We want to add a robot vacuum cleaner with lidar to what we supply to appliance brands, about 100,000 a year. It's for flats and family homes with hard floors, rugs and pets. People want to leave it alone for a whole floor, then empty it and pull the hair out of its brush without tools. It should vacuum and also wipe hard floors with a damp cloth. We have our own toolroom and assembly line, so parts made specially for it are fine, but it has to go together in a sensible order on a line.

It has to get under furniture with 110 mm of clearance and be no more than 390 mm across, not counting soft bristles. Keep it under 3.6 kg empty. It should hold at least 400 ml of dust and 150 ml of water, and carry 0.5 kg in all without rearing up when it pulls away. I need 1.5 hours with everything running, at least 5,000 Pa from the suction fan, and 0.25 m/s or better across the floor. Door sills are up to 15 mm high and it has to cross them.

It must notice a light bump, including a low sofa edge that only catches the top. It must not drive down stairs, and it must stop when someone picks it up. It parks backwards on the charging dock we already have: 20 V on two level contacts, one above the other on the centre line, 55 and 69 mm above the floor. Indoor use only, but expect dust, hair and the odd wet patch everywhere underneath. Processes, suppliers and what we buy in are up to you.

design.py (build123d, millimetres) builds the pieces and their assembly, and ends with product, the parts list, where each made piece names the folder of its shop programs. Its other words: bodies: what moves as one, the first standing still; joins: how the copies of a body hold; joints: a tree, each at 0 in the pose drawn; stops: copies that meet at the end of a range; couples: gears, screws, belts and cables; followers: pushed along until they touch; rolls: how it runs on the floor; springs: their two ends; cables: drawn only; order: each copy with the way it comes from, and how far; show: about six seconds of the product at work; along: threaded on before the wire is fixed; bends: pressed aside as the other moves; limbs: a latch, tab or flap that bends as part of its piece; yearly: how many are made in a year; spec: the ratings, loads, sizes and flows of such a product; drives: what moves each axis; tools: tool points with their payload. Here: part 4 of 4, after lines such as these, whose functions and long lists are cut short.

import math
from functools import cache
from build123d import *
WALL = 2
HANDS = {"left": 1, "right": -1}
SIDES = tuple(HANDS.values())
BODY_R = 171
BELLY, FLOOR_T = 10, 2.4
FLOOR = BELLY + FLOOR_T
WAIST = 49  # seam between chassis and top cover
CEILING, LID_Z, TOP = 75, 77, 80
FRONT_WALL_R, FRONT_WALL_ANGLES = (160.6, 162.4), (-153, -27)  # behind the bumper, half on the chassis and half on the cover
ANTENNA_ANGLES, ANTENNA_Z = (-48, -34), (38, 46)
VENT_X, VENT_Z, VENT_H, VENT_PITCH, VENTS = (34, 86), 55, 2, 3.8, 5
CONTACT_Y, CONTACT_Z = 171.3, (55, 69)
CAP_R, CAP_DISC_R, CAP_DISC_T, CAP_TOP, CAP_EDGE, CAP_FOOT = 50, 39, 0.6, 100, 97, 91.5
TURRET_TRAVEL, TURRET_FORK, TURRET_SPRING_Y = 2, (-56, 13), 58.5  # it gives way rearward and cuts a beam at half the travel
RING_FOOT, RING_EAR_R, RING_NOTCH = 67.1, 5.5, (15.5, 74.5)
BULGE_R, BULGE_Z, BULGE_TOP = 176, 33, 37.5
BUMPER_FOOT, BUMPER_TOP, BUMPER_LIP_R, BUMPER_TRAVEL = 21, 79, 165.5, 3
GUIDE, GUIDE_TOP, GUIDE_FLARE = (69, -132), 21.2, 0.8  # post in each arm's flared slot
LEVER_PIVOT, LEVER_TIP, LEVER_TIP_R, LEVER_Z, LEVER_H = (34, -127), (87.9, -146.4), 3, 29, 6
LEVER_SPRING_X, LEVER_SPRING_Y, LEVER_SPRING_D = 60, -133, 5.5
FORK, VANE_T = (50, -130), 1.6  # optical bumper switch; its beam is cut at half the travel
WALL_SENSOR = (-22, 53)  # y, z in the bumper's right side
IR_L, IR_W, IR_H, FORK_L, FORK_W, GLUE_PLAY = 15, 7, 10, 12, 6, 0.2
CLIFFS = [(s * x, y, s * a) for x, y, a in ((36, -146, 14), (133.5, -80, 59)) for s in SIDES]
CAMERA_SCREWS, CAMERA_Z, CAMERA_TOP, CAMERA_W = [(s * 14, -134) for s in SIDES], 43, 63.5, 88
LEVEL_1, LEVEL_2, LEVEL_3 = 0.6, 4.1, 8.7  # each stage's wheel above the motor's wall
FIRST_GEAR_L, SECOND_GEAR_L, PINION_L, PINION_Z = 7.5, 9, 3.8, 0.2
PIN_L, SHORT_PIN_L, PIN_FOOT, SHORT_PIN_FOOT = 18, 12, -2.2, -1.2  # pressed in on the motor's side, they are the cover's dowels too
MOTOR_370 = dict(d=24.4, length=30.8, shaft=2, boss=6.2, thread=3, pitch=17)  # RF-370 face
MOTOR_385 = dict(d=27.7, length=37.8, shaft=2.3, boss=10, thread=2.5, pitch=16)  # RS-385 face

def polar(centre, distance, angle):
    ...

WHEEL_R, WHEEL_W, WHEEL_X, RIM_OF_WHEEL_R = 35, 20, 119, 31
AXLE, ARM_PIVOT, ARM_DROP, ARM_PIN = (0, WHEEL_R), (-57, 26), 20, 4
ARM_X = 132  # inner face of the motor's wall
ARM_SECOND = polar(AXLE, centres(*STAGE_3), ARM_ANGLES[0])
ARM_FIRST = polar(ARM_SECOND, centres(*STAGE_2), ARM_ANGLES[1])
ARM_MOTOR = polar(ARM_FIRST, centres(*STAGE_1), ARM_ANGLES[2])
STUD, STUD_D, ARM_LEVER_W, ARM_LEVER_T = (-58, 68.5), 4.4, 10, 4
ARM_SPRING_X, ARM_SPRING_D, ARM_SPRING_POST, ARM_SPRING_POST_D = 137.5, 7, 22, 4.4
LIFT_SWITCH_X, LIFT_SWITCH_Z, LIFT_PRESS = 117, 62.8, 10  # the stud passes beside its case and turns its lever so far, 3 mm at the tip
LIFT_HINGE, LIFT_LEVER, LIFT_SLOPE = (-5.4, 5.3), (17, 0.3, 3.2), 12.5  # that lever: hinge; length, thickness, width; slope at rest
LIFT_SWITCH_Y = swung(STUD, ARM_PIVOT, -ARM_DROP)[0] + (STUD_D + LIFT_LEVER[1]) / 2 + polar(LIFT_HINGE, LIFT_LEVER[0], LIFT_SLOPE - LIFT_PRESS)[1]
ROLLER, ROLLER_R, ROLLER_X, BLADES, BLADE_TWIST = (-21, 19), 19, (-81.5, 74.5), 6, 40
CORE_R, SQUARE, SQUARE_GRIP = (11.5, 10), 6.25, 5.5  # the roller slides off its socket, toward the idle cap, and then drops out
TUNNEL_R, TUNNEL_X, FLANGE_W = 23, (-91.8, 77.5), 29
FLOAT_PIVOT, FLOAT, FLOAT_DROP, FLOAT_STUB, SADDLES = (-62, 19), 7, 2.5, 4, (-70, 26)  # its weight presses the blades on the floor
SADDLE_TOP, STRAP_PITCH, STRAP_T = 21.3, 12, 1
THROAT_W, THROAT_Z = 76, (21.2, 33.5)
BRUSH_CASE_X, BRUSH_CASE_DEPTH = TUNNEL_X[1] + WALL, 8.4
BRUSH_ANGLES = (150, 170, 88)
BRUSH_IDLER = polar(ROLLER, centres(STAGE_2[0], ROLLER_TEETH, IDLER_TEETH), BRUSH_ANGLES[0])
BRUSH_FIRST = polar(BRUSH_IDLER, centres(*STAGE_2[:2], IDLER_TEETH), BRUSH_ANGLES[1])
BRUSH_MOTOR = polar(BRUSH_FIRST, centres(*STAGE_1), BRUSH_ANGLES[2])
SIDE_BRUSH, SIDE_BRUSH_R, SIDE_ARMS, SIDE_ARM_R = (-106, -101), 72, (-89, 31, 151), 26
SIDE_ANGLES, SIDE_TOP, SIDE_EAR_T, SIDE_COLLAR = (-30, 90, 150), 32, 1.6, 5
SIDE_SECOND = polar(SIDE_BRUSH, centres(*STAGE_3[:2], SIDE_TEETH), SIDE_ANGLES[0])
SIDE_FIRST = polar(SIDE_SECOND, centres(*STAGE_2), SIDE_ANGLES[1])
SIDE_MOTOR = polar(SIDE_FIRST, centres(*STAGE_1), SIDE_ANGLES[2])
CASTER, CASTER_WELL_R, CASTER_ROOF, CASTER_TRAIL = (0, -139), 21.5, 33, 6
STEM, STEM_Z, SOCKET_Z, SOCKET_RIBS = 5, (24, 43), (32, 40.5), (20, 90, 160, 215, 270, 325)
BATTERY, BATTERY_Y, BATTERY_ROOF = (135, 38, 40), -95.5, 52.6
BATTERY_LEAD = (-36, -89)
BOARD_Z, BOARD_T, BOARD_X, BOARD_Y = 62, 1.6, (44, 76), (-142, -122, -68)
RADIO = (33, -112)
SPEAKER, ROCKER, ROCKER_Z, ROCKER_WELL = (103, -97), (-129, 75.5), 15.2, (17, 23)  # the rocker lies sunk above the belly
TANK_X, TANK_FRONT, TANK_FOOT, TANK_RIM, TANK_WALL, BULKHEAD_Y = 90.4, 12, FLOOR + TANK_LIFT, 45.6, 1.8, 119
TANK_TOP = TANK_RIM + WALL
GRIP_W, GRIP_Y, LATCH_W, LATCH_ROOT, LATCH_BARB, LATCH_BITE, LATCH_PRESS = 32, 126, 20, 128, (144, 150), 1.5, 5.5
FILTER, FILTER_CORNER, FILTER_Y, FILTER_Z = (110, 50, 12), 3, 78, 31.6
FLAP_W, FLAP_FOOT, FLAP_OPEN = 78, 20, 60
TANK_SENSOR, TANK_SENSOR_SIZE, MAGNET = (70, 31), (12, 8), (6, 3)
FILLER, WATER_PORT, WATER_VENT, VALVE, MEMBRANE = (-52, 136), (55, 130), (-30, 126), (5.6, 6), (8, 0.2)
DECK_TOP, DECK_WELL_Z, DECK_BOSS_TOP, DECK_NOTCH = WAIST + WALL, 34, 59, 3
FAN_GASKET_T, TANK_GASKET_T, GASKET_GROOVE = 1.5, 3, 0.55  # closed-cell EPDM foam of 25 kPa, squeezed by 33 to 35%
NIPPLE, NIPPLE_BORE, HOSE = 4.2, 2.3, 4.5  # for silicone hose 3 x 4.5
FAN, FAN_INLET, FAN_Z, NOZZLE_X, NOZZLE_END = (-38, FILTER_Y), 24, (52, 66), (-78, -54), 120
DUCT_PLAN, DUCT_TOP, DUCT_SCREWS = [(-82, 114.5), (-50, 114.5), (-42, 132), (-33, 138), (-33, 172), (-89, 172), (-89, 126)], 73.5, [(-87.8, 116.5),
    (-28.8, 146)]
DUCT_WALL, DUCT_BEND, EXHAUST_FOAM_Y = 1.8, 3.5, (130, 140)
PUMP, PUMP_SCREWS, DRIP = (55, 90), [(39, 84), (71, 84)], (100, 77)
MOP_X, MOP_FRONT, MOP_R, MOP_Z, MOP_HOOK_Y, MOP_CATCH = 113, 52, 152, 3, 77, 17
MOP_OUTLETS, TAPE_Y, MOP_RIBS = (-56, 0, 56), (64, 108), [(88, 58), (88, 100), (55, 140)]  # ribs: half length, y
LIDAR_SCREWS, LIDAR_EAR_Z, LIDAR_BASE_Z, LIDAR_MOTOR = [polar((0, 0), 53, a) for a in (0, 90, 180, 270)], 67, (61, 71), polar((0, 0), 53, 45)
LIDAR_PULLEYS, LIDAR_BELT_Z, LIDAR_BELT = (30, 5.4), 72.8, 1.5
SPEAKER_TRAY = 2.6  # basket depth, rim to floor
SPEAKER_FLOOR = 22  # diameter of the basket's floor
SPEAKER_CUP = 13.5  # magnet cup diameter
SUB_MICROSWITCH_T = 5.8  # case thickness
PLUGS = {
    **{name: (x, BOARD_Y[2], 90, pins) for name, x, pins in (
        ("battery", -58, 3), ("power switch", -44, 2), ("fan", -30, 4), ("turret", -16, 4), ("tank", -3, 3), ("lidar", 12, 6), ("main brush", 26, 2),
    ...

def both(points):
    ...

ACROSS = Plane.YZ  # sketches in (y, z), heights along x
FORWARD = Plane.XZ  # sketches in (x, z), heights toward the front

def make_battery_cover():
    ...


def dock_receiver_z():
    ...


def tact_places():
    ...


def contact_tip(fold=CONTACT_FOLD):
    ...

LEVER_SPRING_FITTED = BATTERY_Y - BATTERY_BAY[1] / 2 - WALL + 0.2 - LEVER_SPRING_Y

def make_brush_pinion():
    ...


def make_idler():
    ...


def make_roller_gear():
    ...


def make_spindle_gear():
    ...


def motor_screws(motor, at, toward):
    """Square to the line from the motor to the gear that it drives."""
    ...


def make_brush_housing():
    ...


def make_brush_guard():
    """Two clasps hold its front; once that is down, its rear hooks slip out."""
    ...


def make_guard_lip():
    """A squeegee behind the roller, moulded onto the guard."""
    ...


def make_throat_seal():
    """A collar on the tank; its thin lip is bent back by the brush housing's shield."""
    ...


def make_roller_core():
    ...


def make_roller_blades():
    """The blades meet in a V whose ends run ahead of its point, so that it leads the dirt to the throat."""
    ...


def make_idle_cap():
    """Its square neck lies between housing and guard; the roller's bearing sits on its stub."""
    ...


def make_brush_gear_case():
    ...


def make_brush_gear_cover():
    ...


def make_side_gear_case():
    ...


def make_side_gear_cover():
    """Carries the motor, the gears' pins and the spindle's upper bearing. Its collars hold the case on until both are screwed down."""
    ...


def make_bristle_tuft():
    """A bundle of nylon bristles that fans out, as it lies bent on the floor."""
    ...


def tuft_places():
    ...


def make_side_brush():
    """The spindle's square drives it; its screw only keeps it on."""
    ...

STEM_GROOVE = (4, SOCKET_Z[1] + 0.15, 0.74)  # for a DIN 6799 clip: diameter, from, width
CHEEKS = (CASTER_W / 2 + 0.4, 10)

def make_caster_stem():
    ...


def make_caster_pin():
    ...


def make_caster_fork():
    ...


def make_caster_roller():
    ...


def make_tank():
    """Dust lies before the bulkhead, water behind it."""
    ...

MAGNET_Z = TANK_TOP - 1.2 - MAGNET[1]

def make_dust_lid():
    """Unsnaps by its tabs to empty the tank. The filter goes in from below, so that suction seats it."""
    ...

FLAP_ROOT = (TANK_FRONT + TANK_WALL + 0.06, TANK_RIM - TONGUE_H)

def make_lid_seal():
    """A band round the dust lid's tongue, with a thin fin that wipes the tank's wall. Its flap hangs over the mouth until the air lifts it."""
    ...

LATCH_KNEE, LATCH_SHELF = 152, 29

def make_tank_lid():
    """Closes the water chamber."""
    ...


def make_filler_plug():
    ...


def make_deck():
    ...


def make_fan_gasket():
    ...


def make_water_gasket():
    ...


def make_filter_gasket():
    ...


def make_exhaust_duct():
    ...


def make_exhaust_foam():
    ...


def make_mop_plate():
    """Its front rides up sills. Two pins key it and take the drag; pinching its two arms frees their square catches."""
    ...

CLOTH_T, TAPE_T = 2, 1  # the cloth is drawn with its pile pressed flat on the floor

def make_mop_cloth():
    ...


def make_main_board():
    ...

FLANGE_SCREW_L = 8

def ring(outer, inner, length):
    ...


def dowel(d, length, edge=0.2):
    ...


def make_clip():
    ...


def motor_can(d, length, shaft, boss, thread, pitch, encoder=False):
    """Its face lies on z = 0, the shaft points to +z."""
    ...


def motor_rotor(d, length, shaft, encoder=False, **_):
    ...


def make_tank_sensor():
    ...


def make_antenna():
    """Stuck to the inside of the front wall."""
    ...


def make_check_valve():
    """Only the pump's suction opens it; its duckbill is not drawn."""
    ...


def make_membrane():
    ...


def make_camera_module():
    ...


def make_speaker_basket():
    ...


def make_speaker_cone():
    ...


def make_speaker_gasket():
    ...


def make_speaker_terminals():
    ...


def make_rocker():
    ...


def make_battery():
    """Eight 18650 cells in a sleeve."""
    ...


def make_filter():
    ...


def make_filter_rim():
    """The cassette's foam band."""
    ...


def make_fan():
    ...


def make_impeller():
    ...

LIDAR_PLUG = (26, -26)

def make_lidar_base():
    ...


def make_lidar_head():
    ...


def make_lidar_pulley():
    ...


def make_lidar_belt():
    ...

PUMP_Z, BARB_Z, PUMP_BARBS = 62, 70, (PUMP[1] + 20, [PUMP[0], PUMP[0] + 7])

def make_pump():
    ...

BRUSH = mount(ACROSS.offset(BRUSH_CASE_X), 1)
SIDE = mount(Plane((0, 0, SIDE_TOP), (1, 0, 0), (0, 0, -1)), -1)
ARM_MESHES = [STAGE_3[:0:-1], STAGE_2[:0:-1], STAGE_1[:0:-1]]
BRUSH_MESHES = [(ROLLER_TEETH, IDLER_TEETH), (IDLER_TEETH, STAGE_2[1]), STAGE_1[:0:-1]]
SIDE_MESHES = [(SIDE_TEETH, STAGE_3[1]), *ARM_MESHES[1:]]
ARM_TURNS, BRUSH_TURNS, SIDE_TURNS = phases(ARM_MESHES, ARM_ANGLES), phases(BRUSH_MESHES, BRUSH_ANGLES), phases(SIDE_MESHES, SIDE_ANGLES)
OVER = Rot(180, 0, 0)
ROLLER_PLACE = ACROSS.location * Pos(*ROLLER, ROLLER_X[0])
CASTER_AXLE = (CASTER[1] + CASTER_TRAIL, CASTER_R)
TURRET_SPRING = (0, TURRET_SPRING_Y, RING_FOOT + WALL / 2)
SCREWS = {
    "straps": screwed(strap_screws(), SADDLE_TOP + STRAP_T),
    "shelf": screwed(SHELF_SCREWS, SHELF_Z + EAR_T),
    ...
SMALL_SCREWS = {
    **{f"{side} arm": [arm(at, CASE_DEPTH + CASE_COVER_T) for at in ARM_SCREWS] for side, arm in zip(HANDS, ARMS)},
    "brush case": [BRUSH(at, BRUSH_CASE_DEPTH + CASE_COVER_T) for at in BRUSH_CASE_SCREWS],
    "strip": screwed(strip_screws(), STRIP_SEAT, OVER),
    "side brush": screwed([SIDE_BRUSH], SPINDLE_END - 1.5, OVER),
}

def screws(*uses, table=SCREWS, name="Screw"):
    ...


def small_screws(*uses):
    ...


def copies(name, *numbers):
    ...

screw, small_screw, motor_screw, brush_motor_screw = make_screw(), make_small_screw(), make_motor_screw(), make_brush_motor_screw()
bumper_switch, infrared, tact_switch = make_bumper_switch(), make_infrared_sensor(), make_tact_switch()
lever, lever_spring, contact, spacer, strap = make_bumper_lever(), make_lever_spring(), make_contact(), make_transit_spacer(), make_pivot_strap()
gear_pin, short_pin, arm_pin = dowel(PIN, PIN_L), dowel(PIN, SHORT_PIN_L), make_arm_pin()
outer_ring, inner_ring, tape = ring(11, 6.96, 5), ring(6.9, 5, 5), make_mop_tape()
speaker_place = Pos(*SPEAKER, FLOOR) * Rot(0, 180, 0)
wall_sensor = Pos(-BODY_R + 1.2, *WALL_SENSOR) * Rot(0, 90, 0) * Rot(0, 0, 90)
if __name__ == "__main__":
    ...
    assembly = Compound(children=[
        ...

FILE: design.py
        Location() * make_side_gear_case(),  # Side gear case-1
        Pos(0, 0, SIDE_TOP) * make_side_gear_cover(),  # Side gear cover-1
        SIDE(SIDE_MOTOR, -WALL, SIDE_ANGLES[2] - 90) * motor_can(**MOTOR_370),  # Side motor-1
        SIDE(SIDE_MOTOR, -WALL) * motor_rotor(**MOTOR_370),  # Side rotor-1
        SIDE(SIDE_BRUSH, LEVEL_3) * make_spindle_gear(),  # Spindle gear-1
        Pos(*SIDE_BRUSH) * make_side_brush(),  # Side brush-1
        *[Pos(*SIDE_BRUSH) * place * make_bristle_tuft() for place in tuft_places()],  # Bristle tuft
        Location() * make_brush_housing(),  # Brush housing-1
        Location() * make_brush_guard(),  # Brush guard-1
        Location() * make_guard_lip(),  # Guard lip-1
        Location() * make_throat_seal(),  # Throat seal-1
        ROLLER_PLACE * make_roller_core(),  # Roller core-1
        ROLLER_PLACE * make_roller_blades(),  # Roller blades-1
        ROLLER_PLACE * ring(19, 11.56, 6),  # Roller bearing outer-1
        ROLLER_PLACE * ring(11.5, 8, 6),  # Roller bearing inner-1
        ACROSS.location * Pos(*ROLLER, TUNNEL_X[0]) * make_idle_cap(),  # Idle cap-1
        BRUSH((0, 0), 0) * make_brush_gear_case(),  # Brush gear case-1
        BRUSH((0, 0), 0) * make_brush_gear_cover(),  # Brush gear cover-1
        BRUSH(BRUSH_MOTOR, -WALL, BRUSH_ANGLES[2] - 90) * motor_can(**MOTOR_385),  # Brush motor-1
        BRUSH(BRUSH_MOTOR, -WALL) * motor_rotor(**MOTOR_385),  # Brush rotor-1
        BRUSH(BRUSH_MOTOR, PINION_Z, BRUSH_TURNS[3]) * make_brush_pinion(),  # Brush pinion-1
        BRUSH(BRUSH_IDLER, LEVEL_2 + 0.4, BRUSH_TURNS[1]) * make_idler(),  # Idler-1
        BRUSH(ROLLER, 0) * make_roller_gear(),  # Roller gear-1
        *[BRUSH(at, SHORT_PIN_FOOT) * short_pin for at in (BRUSH_FIRST, BRUSH_IDLER)],  # Short gear pin
        *[BRUSH(at, 0) * brush_motor_screw for at in motor_screws(MOTOR_385, BRUSH_MOTOR, BRUSH_ANGLES[2])],  # Brush motor screw
        *[Pos(x, FLOAT_PIVOT[0], SADDLE_TOP) * strap for x in SADDLES],  # Pivot strap
        Pos(*CASTER) * make_caster_stem(),  # Caster stem-1
        Pos(*CASTER) * make_caster_fork(),  # Caster fork-1
        ACROSS.location * Pos(*CASTER_AXLE) * make_caster_roller(),  # Caster roller-1
        ACROSS.location * Pos(*CASTER_AXLE, CHEEKS[1] + 0.1) * make_caster_pin(),  # Caster pin-1
        Pos(*CASTER, STEM_GROOVE[1] + 0.02) * Rot(0, 0, -90) * make_clip(),  # Clip-1
        Location() * make_tank(),  # Tank-1
        Location() * make_tank_lid(),  # Tank lid-1
        Location() * make_dust_lid(),  # Dust lid-1
        Location() * make_lid_seal(),  # Lid seal-1
        Pos(*FILLER, TANK_RIM) * make_filler_plug(),  # Filler plug-1
        Pos(*WATER_PORT, TANK_TOP - VALVE[1]) * make_check_valve(),  # Check valve-1
        Pos(*WATER_VENT, TANK_TOP - 0.4) * make_membrane(),  # Vent membrane-1
        Pos(*TANK_SENSOR, MAGNET_Z) * dowel(*MAGNET, 0.15),  # Magnet-1
        Pos(*TANK_SENSOR, DECK_TOP) * make_tank_sensor(),  # Tank sensor-1
        Pos(0, FILTER_Y, FILTER_Z) * make_filter(),  # Filter-1
        Pos(0, FILTER_Y, FILTER_Z) * make_filter_rim(),  # Filter rim-1
        Location() * make_deck(),  # Deck-1
        Pos(0, FILTER_Y, WAIST + GASKET_GROOVE - TANK_GASKET_T) * make_filter_gasket(),  # Filter gasket-1
        Pos(*WATER_PORT, WAIST + GASKET_GROOVE - TANK_GASKET_T) * make_water_gasket(),  # Water gasket-1
        Pos(*FAN, DECK_TOP) * make_fan_gasket(),  # Fan gasket-1
        Location() * make_fan(),  # Fan-1
        Pos(*FAN) * make_impeller(),  # Impeller-1
        Location() * make_exhaust_duct(),  # Exhaust duct-1
        Pos(-65.5, EXHAUST_FOAM_Y[1], (DECK_TOP + DUCT_TOP - DUCT_WALL) / 2) * FORWARD.location * make_exhaust_foam(),  # Exhaust foam-1
        Location() * make_pump(),  # Pump-1
        Location() * make_mop_plate(),  # Mop plate-1
        *[Pos(0, y, MOP_Z - TAPE_T) * tape for y in TAPE_Y],  # Mop tape
        Pos(0, 0, MOP_Z - TAPE_T - CLOTH_T) * make_mop_cloth(),  # Mop cloth-1
        Location() * make_lidar_base(),  # Lidar base-1
        Location() * make_lidar_head(),  # Lidar head-1
        Pos(*LIDAR_MOTOR) * make_lidar_pulley(),  # Lidar pulley-1
        Pos(0, 0, LIDAR_BELT_Z) * make_lidar_belt(),  # Lidar belt-1
        Pos(0, 0, BOARD_Z) * make_main_board(),  # Main board-1
        *[Pos(*p, BOARD_Z + BOARD_T) * tact_switch for p in tact_places()],  # Button switch
        Location() * make_antenna(),  # Antenna-1
        Location() * make_camera_module(),  # Camera module-1
        *[place * infrared for place in [*[Pos(x, y, FLOOR + 2) * Rot(0, 0, a) for x, y, a in CLIFFS], wall_sensor, Pos(0, CONTACT_Y, dock_receiver_z()) * Rot(90, 0, 0)]],  # Infrared sensor
        speaker_place * make_speaker_basket(),  # Speaker-1
        speaker_place * make_speaker_cone(),  # Speaker cone-1
        speaker_place * make_speaker_gasket(),  # Speaker gasket-1
        speaker_place * make_speaker_terminals(),  # Speaker terminals-1
        Pos(*ROCKER, ROCKER_Z) * OVER * Rot(0, 0, 90) * make_rocker(),  # Power switch-1
        Pos(0, BATTERY_Y, BELLY + WALL) * make_battery(),  # Battery-1
        Location() * make_battery_cover(),  # Battery cover-1
        *[place * screw for places in SCREWS.values() for place in places],  # Screw
        *[place * small_screw for places in SMALL_SCREWS.values() for place in places],  # Small screw
    ])


BLACK, SATIN, FOAM = "#1a1b1d plastic", "#303236 plastic", "#202020 rubber"
MADE = {
    ("ABS", SATIN): ["Chassis", "Top cover", "Turret ring", "Bumper", "Bumper strip", "Battery cover", "Mop plate"],
    ("ABS", BLACK): ["Left wheel housing", "Right wheel housing", "Left arm", "Right arm", "Left arm cover", "Right arm cover", "Wheel", "Brush housing",
                     "Roller core", "Deck", "Exhaust duct"],
    ("ABS", "#55585e plastic"): ["Brush guard"],
    ("PC-ABS", "#3b3e44 plastic"): ["Turret cap"],
    ("ABS", "#3d4046 plastic"): ["Tank", "Tank lid", "Dust lid"],
    ("acrylic", "#15171a plastic"): ["Top disc"],
    ("PC", "#08080a plastic"): ["Sensor window"],
    ("aluminium 5052-H32", "#474c55 anodised aluminium"): ["Cap disc"],
    ("silicone", "#45484e rubber"): ["Button pad", "Filler plug"],
    ("acetal (POM)", "white plastic"): ["First gear", "Axle gear", "Roller gear", "Spindle gear"],
    ("acetal (POM)", BLACK): ["Bumper lever", "Idle cap", "Caster fork"],
    ("PA6", "#e3dcc4 plastic"): ["Pinion", "Second gear", "Idler", "Caster roller"],
    ("PA6", BLACK): ["Brush gear case", "Brush gear cover", "Side gear case", "Side gear cover"],
    ("TPE", "#4a4c50 rubber"): ["Tyre", "Roller blades", "Guard lip"],
    ("TPU", BLACK): ["Side brush"],
    ("rubber EPDM", "black rubber"): ["Throat seal", "Lid seal"],
    ("foam", FOAM): ["Filter gasket", "Water gasket", "Fan gasket", "Exhaust foam"],
    ("foam", "#f4f4f8 plastic"): ["Transit spacer"],
    ("fabric", "#9aa3ad cloth"): ["Mop cloth"],
    ("brass C360", "brass"): ["Brush pinion"],
    ("phosphor bronze", "nickel"): ["Contact"],
    ("galvanised steel DX51D", "zinc steel"): ["Pivot strap"],
    ("mild steel S235", "zinc steel"): ["Counterweight"],
    ("stainless steel 304", "stainless steel"): ["Axle", "Caster stem", "Arm pin", "Caster pin"],
    ("spring steel", "steel"): ["Suspension spring", "Lever spring"],
    ("FR4", "green"): ["Main board"],
}


def bought(name, material, finish, grams, **more):
    return {"bought": name, "material": material, "finish": finish, "grams": grams, **more}


def motor_pieces(can, rotor, name, motor, grams):
    threads = [{"male": False, "d": motor["thread"], "pitch": 0.5 if motor["thread"] == 3 else 0.45, "from": [x, 0, 0], "to": [x, 0, -4]} for x,
               _ in both([(motor["pitch"] / 2, 0)])]
    return {can: bought(name, "steel", "zinc steel", grams[0], threads=threads), rotor: bought(name, "steel", "steel", grams[1])}


LIDAR = "triangulation lidar module 360 degrees, 5 V 1.5 W, with belt motor"
BLOWER = "brushless suction motor with scroll fan and driver, 14.4 V 40 W, 6000 Pa"
CASSETTE = "pleated HEPA filter cassette 110 x 50 x 12 with mesh, foam rim and pull tab"
LOUDSPEAKER = "small loudspeaker 28 x 5, 32 ohm, 0.5 W"
MICROSWITCH = "subminiature microswitch with 17 mm lever, 13 x 6, 3 A, PCB"
PIECES = {
    **{name: {"folder": name.lower().replace(" ", "_"), "material": material, "finish": finish} for (material, finish), names in MADE.items()
       for name in names},
    **motor_pieces("Wheel motor", "Wheel rotor", "brushed DC motor 370, 14.4 V 2.5 W, 6200 rpm, knurled shaft, with Hall encoder", MOTOR_370, (54, 2)),
    **motor_pieces("Side motor", "Side rotor", "brushed DC motor 370, 14.4 V 2 W, 6200 rpm, knurled shaft", MOTOR_370, (50, 0.8)),
    **motor_pieces("Brush motor", "Brush rotor", "brushed DC motor 385, 14.4 V 10 W, 10500 rpm, knurled shaft", MOTOR_385, (74, 1.3)),
    "Fan": bought(BLOWER, "PBT-GF30", BLACK, 150), "Impeller": bought(BLOWER, "PBT-GF30", "grey plastic", 14),
    "Lidar base": bought(LIDAR, "PC-ABS", BLACK, 122), "Lidar head": bought(LIDAR, "PC-ABS", "#0c0c0e plastic", 58),
    "Lidar pulley": bought(LIDAR, "acetal", "white plastic", 0.6), "Lidar belt": bought(LIDAR, "rubber", "black rubber", 0.6),
    "Pump": bought("micro diaphragm water pump 5 V 1 W", "PP", "white plastic", 28),
    "Battery": bought("lithium-ion battery pack 4S2P 18650, 14.4 V 6400 mAh, with protection board, thermistor and socket", "lithium-ion cells",
                      "#3f78c0 plastic", 400),
    "Filter": bought(CASSETTE, "paper", "white", 14), "Filter rim": bought(CASSETTE, "foam", FOAM, 0.2),
    "Camera module": bought("obstacle camera module with two line lasers and dock receiver, 5 V 1 W", "PC-ABS", BLACK, 28),
    "Camera pane": bought("cover glass 25 x 12 x 1.1", "glass", "#35383d glass", 0.8),
    "Infrared sensor": bought("infrared emitter and receiver module, 3.3 V 0.05 W", "PC", "#2a1418 plastic", 2),
    "Bumper switch": bought("slotted optical switch, 3.3 V 0.05 W", "PC", BLACK, 1),
    "Lift switch": bought(MICROSWITCH, "pbt", BLACK, 0.45), "Lift lever": bought(MICROSWITCH, "stainless steel 301", "stainless steel", 0.16),
    "Lift terminals": bought(MICROSWITCH, "brass", "silver-plated", 0.066),
    "Button switch": bought("tactile switch 6 x 6 x 7, surface mount, 1.6 N", "PA6", BLACK, 0.3),
    "Speaker": bought(LOUDSPEAKER, "zinc steel", "zinc steel", 5.2),
    "Speaker cone": bought(LOUDSPEAKER, "paper or polyester film", "black", 0.16, flexible=True),
    "Speaker gasket": bought(LOUDSPEAKER, "grey board", "grey", 0.08), "Speaker terminals": bought(LOUDSPEAKER, "epoxy board with solder pads", "green", 0.03),
    "Power switch": bought("rocker switch KCD1 21 x 15, 10 A", "PA6", BLACK, 4),
    "Bristle tuft": bought("nylon bristle tuft", "PA6", "#8e8c94 plastic", 0.3, flexible=True),
    "Mop tape": bought("hook-and-loop tape 20 mm", "fabric", "black cloth", 2),
    "Axle bearing outer": {"bought": "BEARING 685"}, "Axle bearing inner": {"bought": "BEARING 685"},
    "Roller bearing outer": {"bought": "BEARING 698"}, "Roller bearing inner": {"bought": "BEARING 698"},
    "Gear pin": {"bought": "ISO2338 2x18"}, "Short gear pin": {"bought": "ISO2338 2x12"},
    "Screw": {"bought": "TAPPING 2.9x9.5"}, "Small screw": {"bought": "TAPPING 2.2x6.5"},  # they lock in the threads that they form
    "Motor screw": {"bought": "ISO7045 M3x5"}, "Brush motor screw": {"bought": "ISO7045 M2.5x5"},  # both with a locking patch
    "Clip": {"bought": "DIN6799 4"},
    "Long screw": {"bought": "TAPPING 2.9x25"},
    "Flange screw": bought("thread-forming screw 2.9 x 8 with a flange head of 9", "steel", "zinc steel", 0.9,
                           threads=[{"male": True, "d": 2.9, "pitch": -1.3, "from": [0, 0, 0], "to": [0, 0, -FLANGE_SCREW_L]}]),
    "Magnet": {"bought": "MAGNET 6x3"},
    "Tank sensor": bought("Hall sensor on a board 12 x 8 with plug, 3.3 V 0.02 W", "FR4", "green", 0.6),
    "Antenna": bought("adhesive film antenna 2.4 GHz, 39 x 8, with coaxial lead and U.FL plug", "polyimide", BLACK, 0.8),
    "Check valve": bought("duckbill check valve 5.6 x 6, opens at 3 kPa", "silicone", "white rubber", 0.15),
    "Vent membrane": bought("adhesive vent patch 8 mm, a membrane on a polyester backing that passes air and holds water", "polyester", "white", 0.02),
}
PIECES["Contact"] |= {"flexible": True, "set": True}

X, Y, Z = [1, 0, 0], [0, 1, 0], [0, 0, 1]
BACK_X, FRONT, DOWN = [-1, 0, 0], [0, -1, 0], [0, 0, -1]
LEFT_RIGHT = [(k, side, s) for k, (side, s) in enumerate(HANDS.items(), 1)]  # copy number, name, sign of x


def hinge(name, on, at, axis, **more):
    return {"name": name, "type": "hinge", "on": on, "moves": name, "at": list(at), "axis": axis, **more}


def slide(name, on, at, axis, travel, **more):
    return {"name": name, "type": "slide", "on": on, "moves": name, "at": list(at), "axis": axis, "range": [0, travel], **more}


def put(names, way=None, travel=None, **more):
    return {"put": [names] if isinstance(names, str) else names, **({"from": way, "travel": travel} if way else {}), **more}


def group(name, *steps):
    return {"group": name, "steps": list(steps)}


# Each gear train: the body that carries it, its meshes, its axis, and from the output to the motor each body's name, gear and place
TRAINS = [
    *[(f"{side} arm", ARM_MESHES, X, [(f"{side} wheel", f"Axle gear-{k}", (s * (ARM_X - 4), *AXLE)),
                                      (f"{side} second gear", f"Second gear-{k}", (s * (ARM_X + 8), *ARM_SECOND)),
                                      (f"{side} first gear", f"First gear-{k}", (s * (ARM_X + 4), *ARM_FIRST)),
                                      (f"{side} rotor", f"Pinion-{k}", (s * (ARM_X - 9), *ARM_MOTOR))]) for k, side, s in LEFT_RIGHT],
    ("brush float", BRUSH_MESHES, X, [("main brush", "Roller gear-1", (BRUSH_CASE_X, *ROLLER)), ("brush idler", "Idler-1", (BRUSH_CASE_X + 6, *BRUSH_IDLER)),
                                      ("brush first gear", "First gear-4", (BRUSH_CASE_X + 4, *BRUSH_FIRST)),
                                      ("brush rotor", "Brush pinion-1", (BRUSH_CASE_X - 9, *BRUSH_MOTOR))]),
    ("frame", SIDE_MESHES, Z, [("side brush", "Spindle gear-1", (*SIDE_BRUSH, FLOOR)), ("side second gear", "Second gear-3", (*SIDE_SECOND, SIDE_TOP - 8)),
                               ("side first gear", "First gear-3", (*SIDE_FIRST, SIDE_TOP - 4)), ("side rotor", "Pinion-3", (*SIDE_MOTOR, SIDE_TOP + 9))]),
]


def wheel_module(k, side, s):
    out, inward, name = [s, 0, 0], [-s, 0, 0], side.title()
    bearing = lambda n: [f"Axle bearing outer-{n}", f"Axle bearing inner-{n}"]
    return [
        group(f"{side} wheel", put(f"Wheel-{k}"), put(f"Tyre-{k}", in_place="poured")),
        group(f"{side} axle", put(bearing(2 * k)), put(f"Axle-{k}", out, 40)),
        group(f"{side} arm", put(f"{name} arm-1"), put(f"@{side} axle", out, 40), put(bearing(2 * k - 1), inward, 25),
              put(copies("Gear pin", 2 * k - 1, 2 * k), out, 20),
              put([f"Wheel motor-{k}", f"Wheel rotor-{k}"], inward, 40), put(copies("Motor screw", 2 * k - 1, 2 * k), out, 22), put(f"Pinion-{k}", out, 20),
              put(f"First gear-{k}", out, 20), put(f"Second gear-{k}", out, 20),
              put(f"Axle gear-{k}", out, 12), put(f"@{side} wheel", inward, 45), put(f"{name} arm cover-1", out, 12),
              put(small_screws(f"{side} arm"), out, 12)),
        group(f"{side} module", put(f"{name} wheel housing-1"), put(f"@{side} arm", DOWN, 60), put(f"Arm pin-{k}", out, 65),
              put([f"Lift {part}-{k}" for part in ("switch", "lever", "terminals")], Z, 15), put(f"Suspension spring-{k}", Z, 15)),
    ]


def lead(d, finish, points, first, last):
    """A cable through points (x, y, z) on the frame, or (x, y, z, body)."""
    spots = [Vector(*p[:3]) for p in points]
    ways = [Vector(*first), *[(b - a).normalized() + (c - b).normalized() for a, b, c in zip(spots, spots[1:], spots[2:])], Vector(*last)]
    return {"d": d, "finish": finish, "through": [[p[3] if len(p) > 3 else "frame", list(p[:3]), list(way.normalized())] for p, way in zip(points, ways)]}


def wired(plug, d, colour, points, last, apart=None, reach=0):
    """The live core and the black return, side by side from a plug; apart: half the way between the far terminals."""
    x, y, facing, _ = PLUGS[plug]
    points = [(*polar((x, y), -reach, facing), BOARD_Z + BOARD_T + 2.5), *points]
    spots, across, shifts = [Vector(*p[:3]) for p in points], Vector(polar((0, 0), 1, facing + 90)), []
    for before, after in zip(spots[:1] + spots, spots[1:] + spots[-1:]):
        way = (after - before).normalized()
        across = (across - way * across.dot(way)).normalized()
        shifts.append(across * (d / 2 + 0.1))
    if apart:
        shifts[-1] = Vector(apart) * math.copysign(1, Vector(apart).dot(across))
    return [lead(d, f"{core} plastic", [(*(spot + shift * s), *p[3:]) for p, spot, shift in zip(points, spots, shifts)], (*polar((0, 0), 1, facing), 0), last)
            for s, core in zip(SIDES, (colour, "black"))]


def sided(s, points):
    return [(s * p[0], *p[1:]) for p in points]


CONTACT_TIP = (contact_tip()[0], CONTACT_Y + contact_tip()[1])
SIDE_TAB = (*polar((0, 0), MOTOR_370["d"] / 3, SIDE_ANGLES[2] + 90), 0)
BRUSH_TAB = (0, *polar((0, 0), MOTOR_385["d"] / 3, BRUSH_ANGLES[2] - 90))
POWER_REACH = 7  # the heavy cores run on inside their plugs
GH_REACH = 1  # JST GH sockets stand back from the board's edge
CLIFF_TOP = FLOOR + 2 + IR_H

# Rails:   battery 14.4 V (16.8 V full), 7 A peak, through an 8 A fuse and the power switch; dock 20 V, 1.2 A, at the contacts ("contacts"),
#          from which the charger chip alone fills the battery; 5 V, 2 A, from the step-down converter, fed by battery or dock; 3.3 V, 0.8 A, from the regulator.
# Battery rail: each wheel motor on an H-bridge that limits it to 0.7 A ("left wheel", "right wheel", with its encoder's four wires);
#          main brush on an H-bridge that limits it to 1.65 A ("main brush"); side brush on a low-side switch over a shunt, cut off at 0.5 A ("side brush");
#          fan, 2.8 A, with its own driver ("fan").
# 5 V:     lidar and its motor ("lidar"), camera ("camera"), both off on the dock; pump on a low-side switch ("pump"); speaker on a class-D amplifier ("speaker").
# 3.3 V:   cliff, wall and dock sensors, bumper, turret and lift switches and the tank's sensor, each on its own plug to an input of the controller.
# Stop:    the power switch breaks the battery's line to all drives; lift, bumper and turret switches, and a missing tank, stop them through the controller.
# Signal cores and the thermistor's are drawn as one with the live core that they run beside
# The battery's lead has a loop, so that the pack can be lowered out of its bay and unplugged.
# The wheel motors' leads lie in a bow, which pays out as the arms drop.
# The lidar's and the turret's leads have loops, so that they are plugged in with the top cover held 150 mm up.
CABLES = [
    *wired("battery", 1.8, "red", [(-58, -54, 66), (-47, -42, 62), (-36, -54, 59), (-36, -76, 58.3), (BATTERY_LEAD[0], -95, BELLY + WALL + BATTERY[2])],
           (0, -1, -0.7), (1.5, 0, 0), POWER_REACH),
    *wired("power switch", 1.8, "red", [(-46, -58, 68), (-66, -34, 70), (-88, -8, 66), (-97, 25, 64), (-112, 54, 59), (-126, 70, 48), (*ROCKER, ROCKER_Z + 17)],
           DOWN, (0, 3.5, 0), POWER_REACH),
    *wired("fan", 1.6, "blue", [(-33, -57, 68), (-57, -32, 70), (-70, 4, 70), (-62, 34, 71), (-41, 52, 72.8), (FAN[0], FAN[1] - 15.5, 73)], Y, reach=3),
    *wired("lidar", 1.6, "yellow", [(10, -59, 64), (2, -46, 56), (-28, -40, 54), (-56, -35, 54), (-64, -20, 54), (-46, -11, 55), (-10, -11, 55), (14, -15, 54),
                                    (24, -23, 55), (*LIDAR_PLUG, LIDAR_BASE_Z[0])], Z),
    *wired("turret", 1, "yellow", [(-16, -58, 65.5), (-26, -45, 64), (-44, -28, 63), (-70, -24, 60), (-81, -4, 61), (-81, 18, 64), (-75, 31, 64), (-62, 31, 64),
                                   (-53, 25, 68), (TURRET_FORK[0] + 4, TURRET_FORK[1] + FORK_W / 2, CEILING - 5)], FRONT),
    *wired("tank", 1, "white", [(-4, -62, 65), (-7, -54, 60), (2, -38, 59), (20, -36, 58), (42, -26, 59), (58, -8, 61), (68, 10, 63), (70, 24, 62),
                                (TANK_SENSOR[0], TANK_SENSOR[1] - 1.5, DECK_TOP + 5)], DOWN),
    lead(1.2, "grey plastic", [(RADIO[0] + 5.7, RADIO[1] + 6.3, BOARD_Z + BOARD_T + 3), (47, -112, 69), (62, -118, 71), (84, -120, 69), (100, -119, 60),
                               (*polar((0, 0), FRONT_WALL_R[0] - 1, ANTENNA_ANGLES[0] + 1), ANTENNA_Z[1] - 3)], (1, -1, 0), (0.5, 0, -1)),  # the antenna's
    *wired("main brush", 1.4, "red", [(24, -58, 66), (14, -50, 62), (11, -51, 53), (20, -53, 48),
                                      (TUNNEL_X[1] - MOTOR_385["length"] - 4, *BRUSH_MOTOR, "brush float")], X, BRUSH_TAB),
    *wired("pump", 1.2, "red", [(63, -50, 68), (66, -10, 68), (64, 30, 66), (57, 53, 63), (PUMP[0], PUMP[1] - 26, PUMP_Z)], Y, (4, 0, 0)),
    *[lead(1.6, colour, [(PLUGS["contacts"][0] + k, BOARD_Y[2], 66), (41 + k, -54, 68), (62, -28, z), (79 + k, 12, z), (83 + k, 62, z), (78, 108, z - 4),
                         (56, 144, 65), (28, 146, end), (*CONTACT_TIP, end)], Y, Y)
      for k, z, end, colour in ((-1, 69, CONTACT_Z[0], "black plastic"), (1, 71, CONTACT_Z[1], "red plastic"))],
    *wired("dock receiver", 1.2, "white", [(52, -54, 68), (68, -28, 68), (83, 12, 66), (87, 62, 66), (83, 110, 63), (58, 139, 62), (14, 141, 62),
                                           (0, CONTACT_Y - IR_H, dock_receiver_z())], Y),
    *wired("speaker", 1, "red", [(90, -107, 63), (100, -106, 46), (102.5, -106, 30), (SPEAKER[0], SPEAKER[1] - (SPEAKER_FLOOR + SPEAKER_CUP) / 4,
        FLOOR + SPEAKER_TRAY + 1.2)], DOWN, (SPEAKER_CUP / 10, 0, 0), GH_REACH),
    *wired("side brush", 1.2, "red", [(-83, -107, 68), (-92, -101, 72.5), (*SIDE_MOTOR, SIDE_TOP + WALL + MOTOR_370["length"] + 4)], (0, 1, -0.6), SIDE_TAB, reach=3),
    *wired("camera", 1.2, "yellow", [(18, -149, 66), (18, -155, CAMERA_TOP)], (0, -1, -1)),
    *wired("wall sensor", 1.2, "white", [(-88, -72, 70), (-120, -71, 70), (-143, -69, 67), (-154, -54, 64), (-158, -40, 58),
                                         (-162, WALL_SENSOR[0] - IR_L / 2, WALL_SENSOR[1], "bumper")], (-0.2, 1, -0.2)),
    *[core for side, s in HANDS.items() for core in (
        *wired(f"{side} wheel", 1.6, "yellow", sided(s, [(84, -84, 66), (86, -72, 66), (82, -57, 68), (85, -47, 70), (94, -45, 71), (99, -46, 65),
                                                         (ARM_X - WALL - MOTOR_370["length"] - 0.5, ARM_MOTOR[0], ARM_MOTOR[1] + 12, f"{side} arm")]), DOWN),
        *wired(f"{side} lift", 1, "white", sided(s, [(88, -97, 69), (98, -74, 72.5), (105, -52, 72), (107, -35, 72),
                                                     (LIFT_SWITCH_X - 2.5, LIFT_SWITCH_Y + 4, LIFT_SWITCH_Z + 3.5)]), (s, 0, -2), (2.5, 0, 0), GH_REACH),
        *wired(f"{side} cliff", 1.2, "white", sided(s, [(70, -129, 66), (86, -126, 61), (116, -102, 51), (130, -85, 40), (*CLIFFS[2][:2], CLIFF_TOP)]), DOWN),
        *wired(f"front {side} cliff", 1, "white",
               sided(s, [(52, -134.5, 64), (55, -137, 55), (47, -140, 44), (38, -144, 36), (*CLIFFS[0][:2], CLIFF_TOP)]), DOWN),
        *wired(f"{side} bumper", 1, "yellow", sided(s, [(54, -128, 65), (55, -131, 57), (54, -125, 46), (52, -122, 36), (46, -121.5, 27),
                                                        (45.5, FORK[1] + 3, FLOOR + 7)]), (0, -1, -0.5)))],
    # water hoses: from the tank's port to the pump, and on to the drip hole over the mop
    lead(HOSE, "clear", [(*WATER_PORT, DECK_TOP + 6), (WATER_PORT[0], WATER_PORT[1] - 14, BARB_Z), (PUMP_BARBS[1][0], PUMP_BARBS[0], BARB_Z)], Z, FRONT),
    lead(HOSE, "clear", [(PUMP_BARBS[1][1], PUMP_BARBS[0], BARB_Z), (76, 125, 69), (92, 116, 67), (100, 96, 60), (100.5, 80, 44), (*DRIP, FLOOR + 8)], Y, DOWN),
]

product = {
    "name": "Robot vacuum cleaner with lidar",
    "yearly": 100000,
    "pieces": PIECES,
    "bodies": {
        "frame": ["Chassis-1"],
        **{name: parts for k, side, s in LEFT_RIGHT for name, parts in {
            f"{side} arm": [f"{side.title()} arm-1", f"{side.title()} arm cover-1", f"Wheel motor-{k}", *small_screws(f"{side} arm"),
                            *[c for piece in ("Axle bearing outer", "Gear pin", "Motor screw") for c in copies(piece, 2 * k - 1, 2 * k)]],
            f"{side} wheel": [f"Axle-{k}", f"Axle gear-{k}", f"Wheel-{k}", f"Tyre-{k}", *copies("Axle bearing inner", 2 * k - 1, 2 * k)],
            f"{side} second gear": [f"Second gear-{k}"], f"{side} first gear": [f"First gear-{k}"], f"{side} rotor": [f"Wheel rotor-{k}", f"Pinion-{k}"],
            f"{side} lift lever": [f"Lift lever-{k}"], f"{side} lever": [f"Bumper lever-{k}"], f"{side} spacer": [f"Transit spacer-{k}"]}.items()},
        "brush float": ["Brush housing-1", "Brush guard-1", "Guard lip-1", "Idle cap-1", "Roller bearing inner-1", "Brush gear case-1",
                        "Brush gear cover-1", "Brush motor-1",
                        *copies("Short gear pin", 1, 2), *copies("Brush motor screw", 1, 2), *screws("shelf"), *small_screws("brush case")],
        "main brush": ["Roller core-1", "Roller blades-1", "Roller bearing outer-1", "Roller gear-1"],
        "brush idler": ["Idler-1"], "brush first gear": ["First gear-4"], "brush rotor": ["Brush rotor-1", "Brush pinion-1"],
        "side brush": ["Spindle gear-1", "Side brush-1", *copies("Bristle tuft", 1, 2, 3), *small_screws("side brush")],
        "side second gear": ["Second gear-3"], "side first gear": ["First gear-3"], "side rotor": ["Side rotor-1", "Pinion-3"],
        "caster": ["Caster stem-1", "Caster fork-1", "Caster pin-1", "Clip-1"], "caster roller": ["Caster roller-1"],
        "bumper": ["Bumper-1", "Bumper strip-1", "Sensor window-1", "Camera pane-1", "Infrared sensor-5", *small_screws("strip")],
        "turret": ["Turret ring-1", "Turret cap-1", "Cap disc-1", *screws("turret")],
        "lidar": ["Lidar head-1"], "lidar motor": ["Lidar pulley-1"], "fan": ["Impeller-1"],
        "tank": ["Tank-1", "Tank lid-1", "Dust lid-1", "Lid seal-1", "Throat seal-1", "Filler plug-1", "Filter-1", "Filter rim-1", "Check valve-1",
                 "Vent membrane-1", "Magnet-1"],
    },
    "joins": [
        *[join for k, side, s in LEFT_RIGHT for join in (
            [f"Arm pin-{k}", f"{side.title()} wheel housing-1", "press"], [f"Pinion-{k}", f"Wheel rotor-{k}", "press"],
            [f"Axle gear-{k}", f"Axle-{k}", "press"], [f"Wheel-{k}", f"Axle-{k}", "press"], [f"Tyre-{k}", f"Wheel-{k}", "overmould"],
            *[[c, f"{side.title()} arm-1", "press"] for c in copies("Axle bearing outer", 2 * k - 1, 2 * k)],  # also shut in by the axle's collar and the hub
            *[[c, f"Axle-{k}", "press"] for c in copies("Axle bearing inner", 2 * k - 1, 2 * k)],
            *[[c, f"{side.title()} arm-1", "press"] for c in copies("Gear pin", 2 * k - 1, 2 * k)],  # all gear pins are also shut in by their covers
            [f"Gear pin-{4 + k}", "Side gear cover-1", "press"], [f"Short gear pin-{k}", "Brush gear case-1", "press"],
            [f"Bumper switch-{k}", "Chassis-1", "glue"], [f"Contact-{k}", "Top cover-1", "stake"], [f"Button switch-{k}", "Main board-1", "solder"],
            [f"Mop tape-{k}", "Mop plate-1", "glue"],
            [f"Mop tape-{k}", "Mop cloth-1", "sew"])],  # hook and loop: the cloth peels off for washing
        ["Pinion-3", "Side rotor-1", "press"], ["Brush pinion-1", "Brush rotor-1", "press"], ["Side gear cover-1", "Side gear case-1", "press"],
        *[["Side brush-1", c, "overmould"] for c in copies("Bristle tuft", 1, 2, 3)], ["Roller blades-1", "Roller core-1", "overmould"],
        ["Roller bearing outer-1", "Roller core-1", "press"], ["Roller bearing inner-1", "Idle cap-1", "press"],  # in use the guard shuts both in
        ["Brush guard-1", "Brush housing-1", "snap"], ["Guard lip-1", "Brush guard-1", "overmould"],
        ["Caster stem-1", "Caster fork-1", "press"], ["Caster pin-1", "Caster fork-1", "press"], ["Clip-1", "Caster stem-1", "snap"],
        ["Sensor window-1", "Bumper-1", "glue"], ["Camera pane-1", "Sensor window-1", "glue"], ["Infrared sensor-5", "Bumper-1", "glue"],
        ["Infrared sensor-6", "Top cover-1", "glue"], *[[c, "Chassis-1", "glue"] for c in copies("Infrared sensor", 1, 2, 3, 4)],
        ["Bumper switch-3", "Top cover-1", "glue"], ["Tank sensor-1", "Deck-1", "glue"], ["Antenna-1", "Chassis-1", "glue"],
        ["Speaker gasket-1", "Chassis-1", "glue"], ["Power switch-1", "Chassis-1", "snap"], ["Mop plate-1", "Chassis-1", "snap"],
        ["Top disc-1", "Top cover-1", "glue"], ["Cap disc-1", "Turret cap-1", "glue"], ["Button pad-1", "Top cover-1", "press"],
        ["Tank lid-1", "Tank-1", "weld"],  # ultrasonic; the ridge that melts is not drawn
        ["Throat seal-1", "Tank-1", "glue"], ["Lid seal-1", "Dust lid-1", "glue"], ["Magnet-1", "Dust lid-1", "glue"], ["Dust lid-1", "Tank-1", "snap"],
        ["Check valve-1", "Tank lid-1", "press"], ["Vent membrane-1", "Tank lid-1", "glue"],
        # soft fits that a hand pulls apart once the tank is out
        ["Filler plug-1", "Tank lid-1", "press"], ["Filter rim-1", "Dust lid-1", "press"],
        *[[f"{name} gasket-1", "Deck-1", "glue"] for name in ("Filter", "Water", "Fan")], ["Exhaust foam-1", "Exhaust duct-1", "glue"],
    ],
    "bends": [["Throat seal-1", "Brush housing-1"]],

    "joints": [
        *[joint for k, side, s in LEFT_RIGHT for joint in (
            slide(f"{side} spacer", "frame", (s * BODY_R, 0, TOP), Z, 40, loose=True),
            hinge(f"{side} arm", "frame", (s * WHEEL_X, *ARM_PIVOT), BACK_X, range=[0, ARM_DROP], lifted=True),
            hinge(f"{side} lift lever", "frame", (s * (LIFT_SWITCH_X + LIFT_HINGE[0]), LIFT_SWITCH_Y - LIFT_HINGE[1], LIFT_SWITCH_Z + SUB_MICROSWITCH_T / 2),
                  [0, 0, s], range=[0, LIFT_PRESS + 0.5]),
            hinge(f"{side} lever", "frame", (s * LEVER_PIVOT[0], LEVER_PIVOT[1], LEVER_Z), [0, 0, s], range=[0, 5]))],
        hinge("brush float", "frame", (0, *FLOAT_PIVOT), X, range=[-FLOAT_DROP, FLOAT], holds_by="load", lifted=True),  # it rides on the floor
        *[hinge(name, carrier, at, axis) for carrier, _, axis, gears in TRAINS for name, _, at in gears],
        hinge("caster", "frame", (*CASTER, sum(SOCKET_Z) / 2), Z), hinge("caster roller", "caster", (0, *CASTER_AXLE), X),
        slide("bumper", "frame", (0, GUIDE[1], BUMPER_FOOT), Y, BUMPER_TRAVEL),  # struck on one side, it also yaws by about a degree
        slide("turret", "frame", (0, 0, RING_FOOT), Y, TURRET_TRAVEL),
        hinge("lidar", "frame", (0, 0, LIDAR_EAR_Z), Z), hinge("lidar motor", "frame", (*LIDAR_MOTOR, LIDAR_EAR_Z), Z),
        hinge("fan", "frame", (*FAN, FAN_Z[1]), DOWN),
        # the tank also sinks by its lift as it leaves the ramps
        slide("tank", "frame", (0, FILTER_Y, TANK_FOOT), Y, 165, comes_out=True, after={"latch": LATCH_PRESS}, holds_by=["latch", "Deck-1"]),
    ],
    "limbs": [{"name": "latch", "of": "Tank lid-1",
               "box": [[-LATCH_W / 2 - 0.5, LATCH_ROOT + 1, LATCH_SHELF - 1], [LATCH_W / 2 + 0.5, BODY_R + 1, TANK_TOP + 3]],
               "at": [0, LATCH_ROOT + 1, TANK_RIM + 1], "axis": BACK_X, "range": [0, LATCH_PRESS]},
              {"name": "flap", "of": "Lid seal-1", "box": [[-FLAP_W / 2 - 0.5, FLAP_ROOT[0] - 0.5, FLAP_FOOT - 1], [FLAP_W / 2 + 0.5, FLAP_ROOT[0] + 2, FLAP_ROOT[1] - 1]],
               "at": [0, FLAP_ROOT[0] + 0.5, FLAP_ROOT[1] - 1], "axis": X, "range": [0, FLAP_OPEN]}],
    "stops": [
        *[{"joint": f"{side} arm", "at": at, "between": [f"{side.title()} arm-1", f"{side.title()} wheel housing-1"]} for side in HANDS
          for at in (0, ARM_DROP)],
        *[{"joint": "bumper", "at": at, "between": ["Bumper strip-1", "Chassis-1"]} for at in (0, BUMPER_TRAVEL)],
        *[{"joint": "turret", "at": at, "between": ["Turret ring-1", "Top cover-1"]} for at in (0, TURRET_TRAVEL)],
        {"joint": "brush float", "at": -FLOAT_DROP, "between": ["Brush housing-1", "Chassis-1"]},
        {"joint": "brush float", "at": FLOAT, "between": ["Brush housing-1", "Deck-1"]},
        {"joint": "tank", "at": 0, "between": ["Tank-1", "Chassis-1"]},
        {"joint": "latch", "at": LATCH_PRESS, "between": ["latch", "Tank-1"]},
    ],
    "couples": [
        *[{"follows": b[0], "drive": a[0], "ratio": -mine / next_one, "between": [b[1], a[1]]} for _, meshes, _, gears in TRAINS for (mine, next_one), a,
          b in zip(meshes, gears, gears[1:])],
        {"follows": "lidar motor", "drive": "lidar", "between": ["Lidar pulley-1", "Lidar head-1"], "belt": "Lidar belt-1"},
    ],
    "followers": [follower for k, side, s in LEFT_RIGHT for follower in (
        {"joint": f"{side} lever", "between": [f"Bumper lever-{k}", "Bumper-1"], "toward": -1},
        {"joint": f"{side} lift lever", "between": [f"Lift lever-{k}", f"{side.title()} arm-1"], "toward": -1})],
    "springs": [spring for k, side, s in LEFT_RIGHT for spring in (
        {"copy": f"Suspension spring-{k}", "from": [f"{side} arm", [s * ARM_SPRING_X, STUD[0] + STUD_D / 2, STUD[1]]],
         "to": ["frame", [s * ARM_SPRING_X, ARM_SPRING_POST - ARM_SPRING_POST_D / 2, STUD[1]]]},
        {"copy": f"Lever spring-{k}", "from": [f"{side} lever", [s * LEVER_SPRING_X, LEVER_SPRING_Y, LEVER_Z]],
         "to": ["frame", [s * LEVER_SPRING_X, LEVER_SPRING_Y + LEVER_SPRING_FITTED, LEVER_Z]]})] + [
        {"copy": "Lever spring-3", "from": ["turret", list(TURRET_SPRING)], "to": ["frame", [0, TURRET_SPRING_Y + LEVER_SPRING_FITTED, TURRET_SPRING[2]]]}],
    "drives": [
        *[{"joint": f"{side} wheel", "by": [f"Wheel motor-{k}", f"Wheel rotor-{k}"], "rated": 0.17, "peak": 0.65, "speed": 490} for k, side, s in LEFT_RIGHT],
        {"joint": "main brush", "by": ["Brush motor-1", "Brush rotor-1"], "rated": 0.055, "peak": 0.15, "speed": 6000},
        {"joint": "side brush", "by": ["Side motor-1", "Side rotor-1"], "rated": 0.04, "peak": 0.4, "speed": 750},
        {"joint": "lidar", "by": ["Lidar base-1", "Lidar pulley-1"], "rated": 0.004, "peak": 0.012, "speed": 1980},
        {"joint": "fan", "by": ["Fan-1", "Impeller-1"], "rated": 0.011, "peak": 0.02, "speed": 180000},
    ],
    "tools": [{"on": "Tank-1", "at": [0, FILTER_Y, 25], "payload_kg": 0.5}],
    "rolls": {"along": FRONT, "wheels": [["left wheel", "Tyre-1"], ["right wheel", "Tyre-2"], ["caster roller", "Caster roller-1"]]},
    "cables": CABLES,
    "order": [
        *[step for hand in LEFT_RIGHT for step in wheel_module(*hand)],
        group("caster", put("Caster fork-1"), put("Caster stem-1", Z, 12), put("Caster roller-1", DOWN, 25), put("Caster pin-1", X, 32)),
        group("brush motor", put(["Brush motor-1", "Brush rotor-1"]), put("Brush pinion-1", X, 8)),
        group("brush drive", put("Brush gear case-1"), put(copies("Short gear pin", 1, 2), X, 15), put("@brush motor", BACK_X, 12),
              put(copies("Brush motor screw", 1, 2), X, 16),
              put("First gear-4", X, 14), put("Idler-1", X, 14), put("Roller gear-1", X, 16), put("Brush gear cover-1", X, 8),
              put(small_screws("brush case"), X, 12)),
        group("roller", put("Roller core-1"), put("Roller blades-1", in_place="poured"), put(["Roller bearing outer-1", "Roller bearing inner-1"], BACK_X, 10),
              put("Idle cap-1", BACK_X, 10)),
        group("brush unit", put("Brush housing-1"), put("@brush drive", X, 50), put(screws("shelf"), Z, 20)),
        group("guard", put("Brush guard-1"), put("Guard lip-1", in_place="poured")),
        group("side gearbox", put("Side gear cover-1"), put(copies("Gear pin", 5, 6), DOWN, 18), put(["Side motor-1", "Side rotor-1"], Z, 10),
              put(copies("Motor screw", 5, 6), DOWN, 20),
              put("Pinion-3", DOWN, 18), put("First gear-3", DOWN, 18), put("Second gear-3", DOWN, 18), put("Spindle gear-1", DOWN, 12),
              put("Side gear case-1", DOWN, 28)),
        group("side brush", put(copies("Bristle tuft", 1, 2, 3)), put("Side brush-1", in_place="poured")),
        group("bumper", put("Bumper-1"), put("Sensor window-1", Y, 12), put("Camera pane-1", FRONT, 6), put("Infrared sensor-5", X, 15),
              put("Bumper strip-1", DOWN, 12), put(small_screws("strip"), DOWN, 14)),
        group("duct", put("Exhaust duct-1"), put("Exhaust foam-1", DOWN, 25)),
        group("deck", put("Deck-1"), put(["Filter gasket-1", "Water gasket-1"], DOWN, 20), put(["Fan gasket-1", "Tank sensor-1"], Z, 26),
              put(["Fan-1", "Impeller-1"], Z, 26), put("@duct", Z, 30), put("Pump-1", Z, 25), put(screws("fan", "duct", "pump"), Z, 25)),
        group("board", put("Main board-1"), put(copies("Button switch", 1, 2), Z, 5)),
        group("turret ring", put("Turret ring-1"), put("Lever spring-3", Y, 14)),
        group("top", put("Top cover-1"), put("Top disc-1", Z, 10), put("Bumper switch-3", DOWN, 45), put("@turret ring", DOWN, 50), put("Turret cap-1", Z, 10),
              put(screws("turret"), DOWN, 60), put("Cap disc-1", Z, 5), put("Button pad-1", DOWN, 50),
              put(["Lidar base-1", "Lidar head-1", "Lidar pulley-1", "Lidar belt-1"], DOWN, 65), put(screws("lidar"), DOWN, 42),
              put([*copies("Contact", 1, 2), "Infrared sensor-6"], Y, 14)),
        group("dust lid", put("Dust lid-1"), put(["Lid seal-1", "Magnet-1"], DOWN, 20), put(["Filter-1", "Filter rim-1"], DOWN, 25)),
        group("tank", put("Tank-1"), put("Tank lid-1", Z, 36), put(["Check valve-1", "Vent membrane-1"], Z, 10), put("Throat seal-1", FRONT, 10),
              put(["@dust lid", "Filler plug-1"], Z, 32)),
        group("mop", put("Mop plate-1"), put(copies("Mop tape", 1, 2), DOWN, 5), put("Mop cloth-1", DOWN, 5)),
        put("Chassis-1"), put("@caster", DOWN, 40), put("Clip-1", Y, 7), put("Antenna-1", [-0.75, 0.66, 0], 8),
        put([*copies("Infrared sensor", 1, 2, 3, 4), *copies("Bumper switch", 1, 2)], Z, 60),
        put(["Speaker-1", *[f"Speaker {part}-1" for part in ("cone", "gasket", "terminals")]], Z, 60), put("Power switch-1", DOWN, 22),
        put("@brush unit", Z, 70), put(copies("Pivot strap", 1, 2), Z, 50), put(screws("straps"), Z, 55),
        put(["@left module", "@right module"], Z, 70), put(screws("housings"), Z, 65),
        put("@bumper", Z, 70), put(copies("Flange screw", 1, 2), Z, 70),
        *[put(f"Bumper lever-{k}", path=[[0, 0, 15], [-8 * s, 0, 0], [0, 0, 45]], turn={"at": [s * LEVER_PIVOT[0], LEVER_PIVOT[1], LEVER_Z], "axis": [0, 0, s], "angle": 8})
          for k, _, s in LEFT_RIGHT],
        put(copies("Flange screw", 3, 4), Z, 60), put(copies("Lever spring", 1, 2), Z, 55), put("Counterweight-1", Z, 45), put(copies("Long screw", 1, 2), Z, 55),
        put("@side gearbox", Z, 70), put(screws("side gearbox"), Z, 55),
        put("Camera module-1", Z, 40), put(screws("camera"), Z, 45),
        put("@deck", Z, 50), put(screws("deck"), Z, 55), put("@board", Z, 20), put(screws("board"), Z, 28), put("@top", Z, 50), put(screws("cover"), DOWN, 62),
        put("Battery-1", DOWN, 46), put("Battery cover-1", DOWN, 10), put(screws("battery"), DOWN, 16),
        put("@roller", path=[[-SQUARE_GRIP - 0.2, 0, 0], [0, 0, -45]]), put("@guard", DOWN, 35),
        put("@side brush", DOWN, 10), put(small_screws("side brush"), DOWN, 12), put("@tank", Y, 165), put("@mop", DOWN, 15),
        put(copies("Transit spacer", 1, 2), Z, 32),
    ],
    "show": [
        {"move": {"lidar": 540, "fan": 1440, "flap": FLAP_OPEN}, "seconds": 0.8},
        {"move": {"roll": 400, "lidar": 3240, "fan": 14400, "main brush": 5400, "side brush": 1800}, "seconds": 2.6, "steady": True},
        {"move": {"brush float": FLOAT, "lidar": 3600}, "seconds": 0.3},
        {"move": {"roll": 150, "brush float": 0, "caster": 180, "lidar": 4680, "fan": 21600, "main brush": 7920, "side brush": 2520}, "seconds": 1.3},
        {"move": {"flap": 0, "latch": LATCH_PRESS}, "seconds": 0.3},
        {"move": {"tank": 120}, "seconds": 0.9},
    ],
    "spec": {
        "size": [2 * BULGE_R, None, CAP_TOP],
        "grams": 3200,
        "volts": 14.4, "watts": 60, "run_hours": 1.5,
        "flows": [{"of": "air", "in": [0, ROLLER[0] + TUNNEL_R, sum(THROAT_Z) / 2], "out": [-sum(VENT_X) / 2, 152, VENT_Z + 2 * VENT_PITCH],
                   "open": {"flap": FLAP_OPEN}},
                  # from the tank to the pump's suction hose, and from its delivery hose to the cloth
                  {"of": "water", "in": [*WATER_PORT, TANK_FOOT + 5], "out": [*WATER_PORT, DECK_TOP + 5]},
                  {"of": "water", "in": [*DRIP, FLOOR + 7], "out": [MOP_OUTLETS[-1], DRIP[1], MOP_Z + 0.5]}],
    },
}
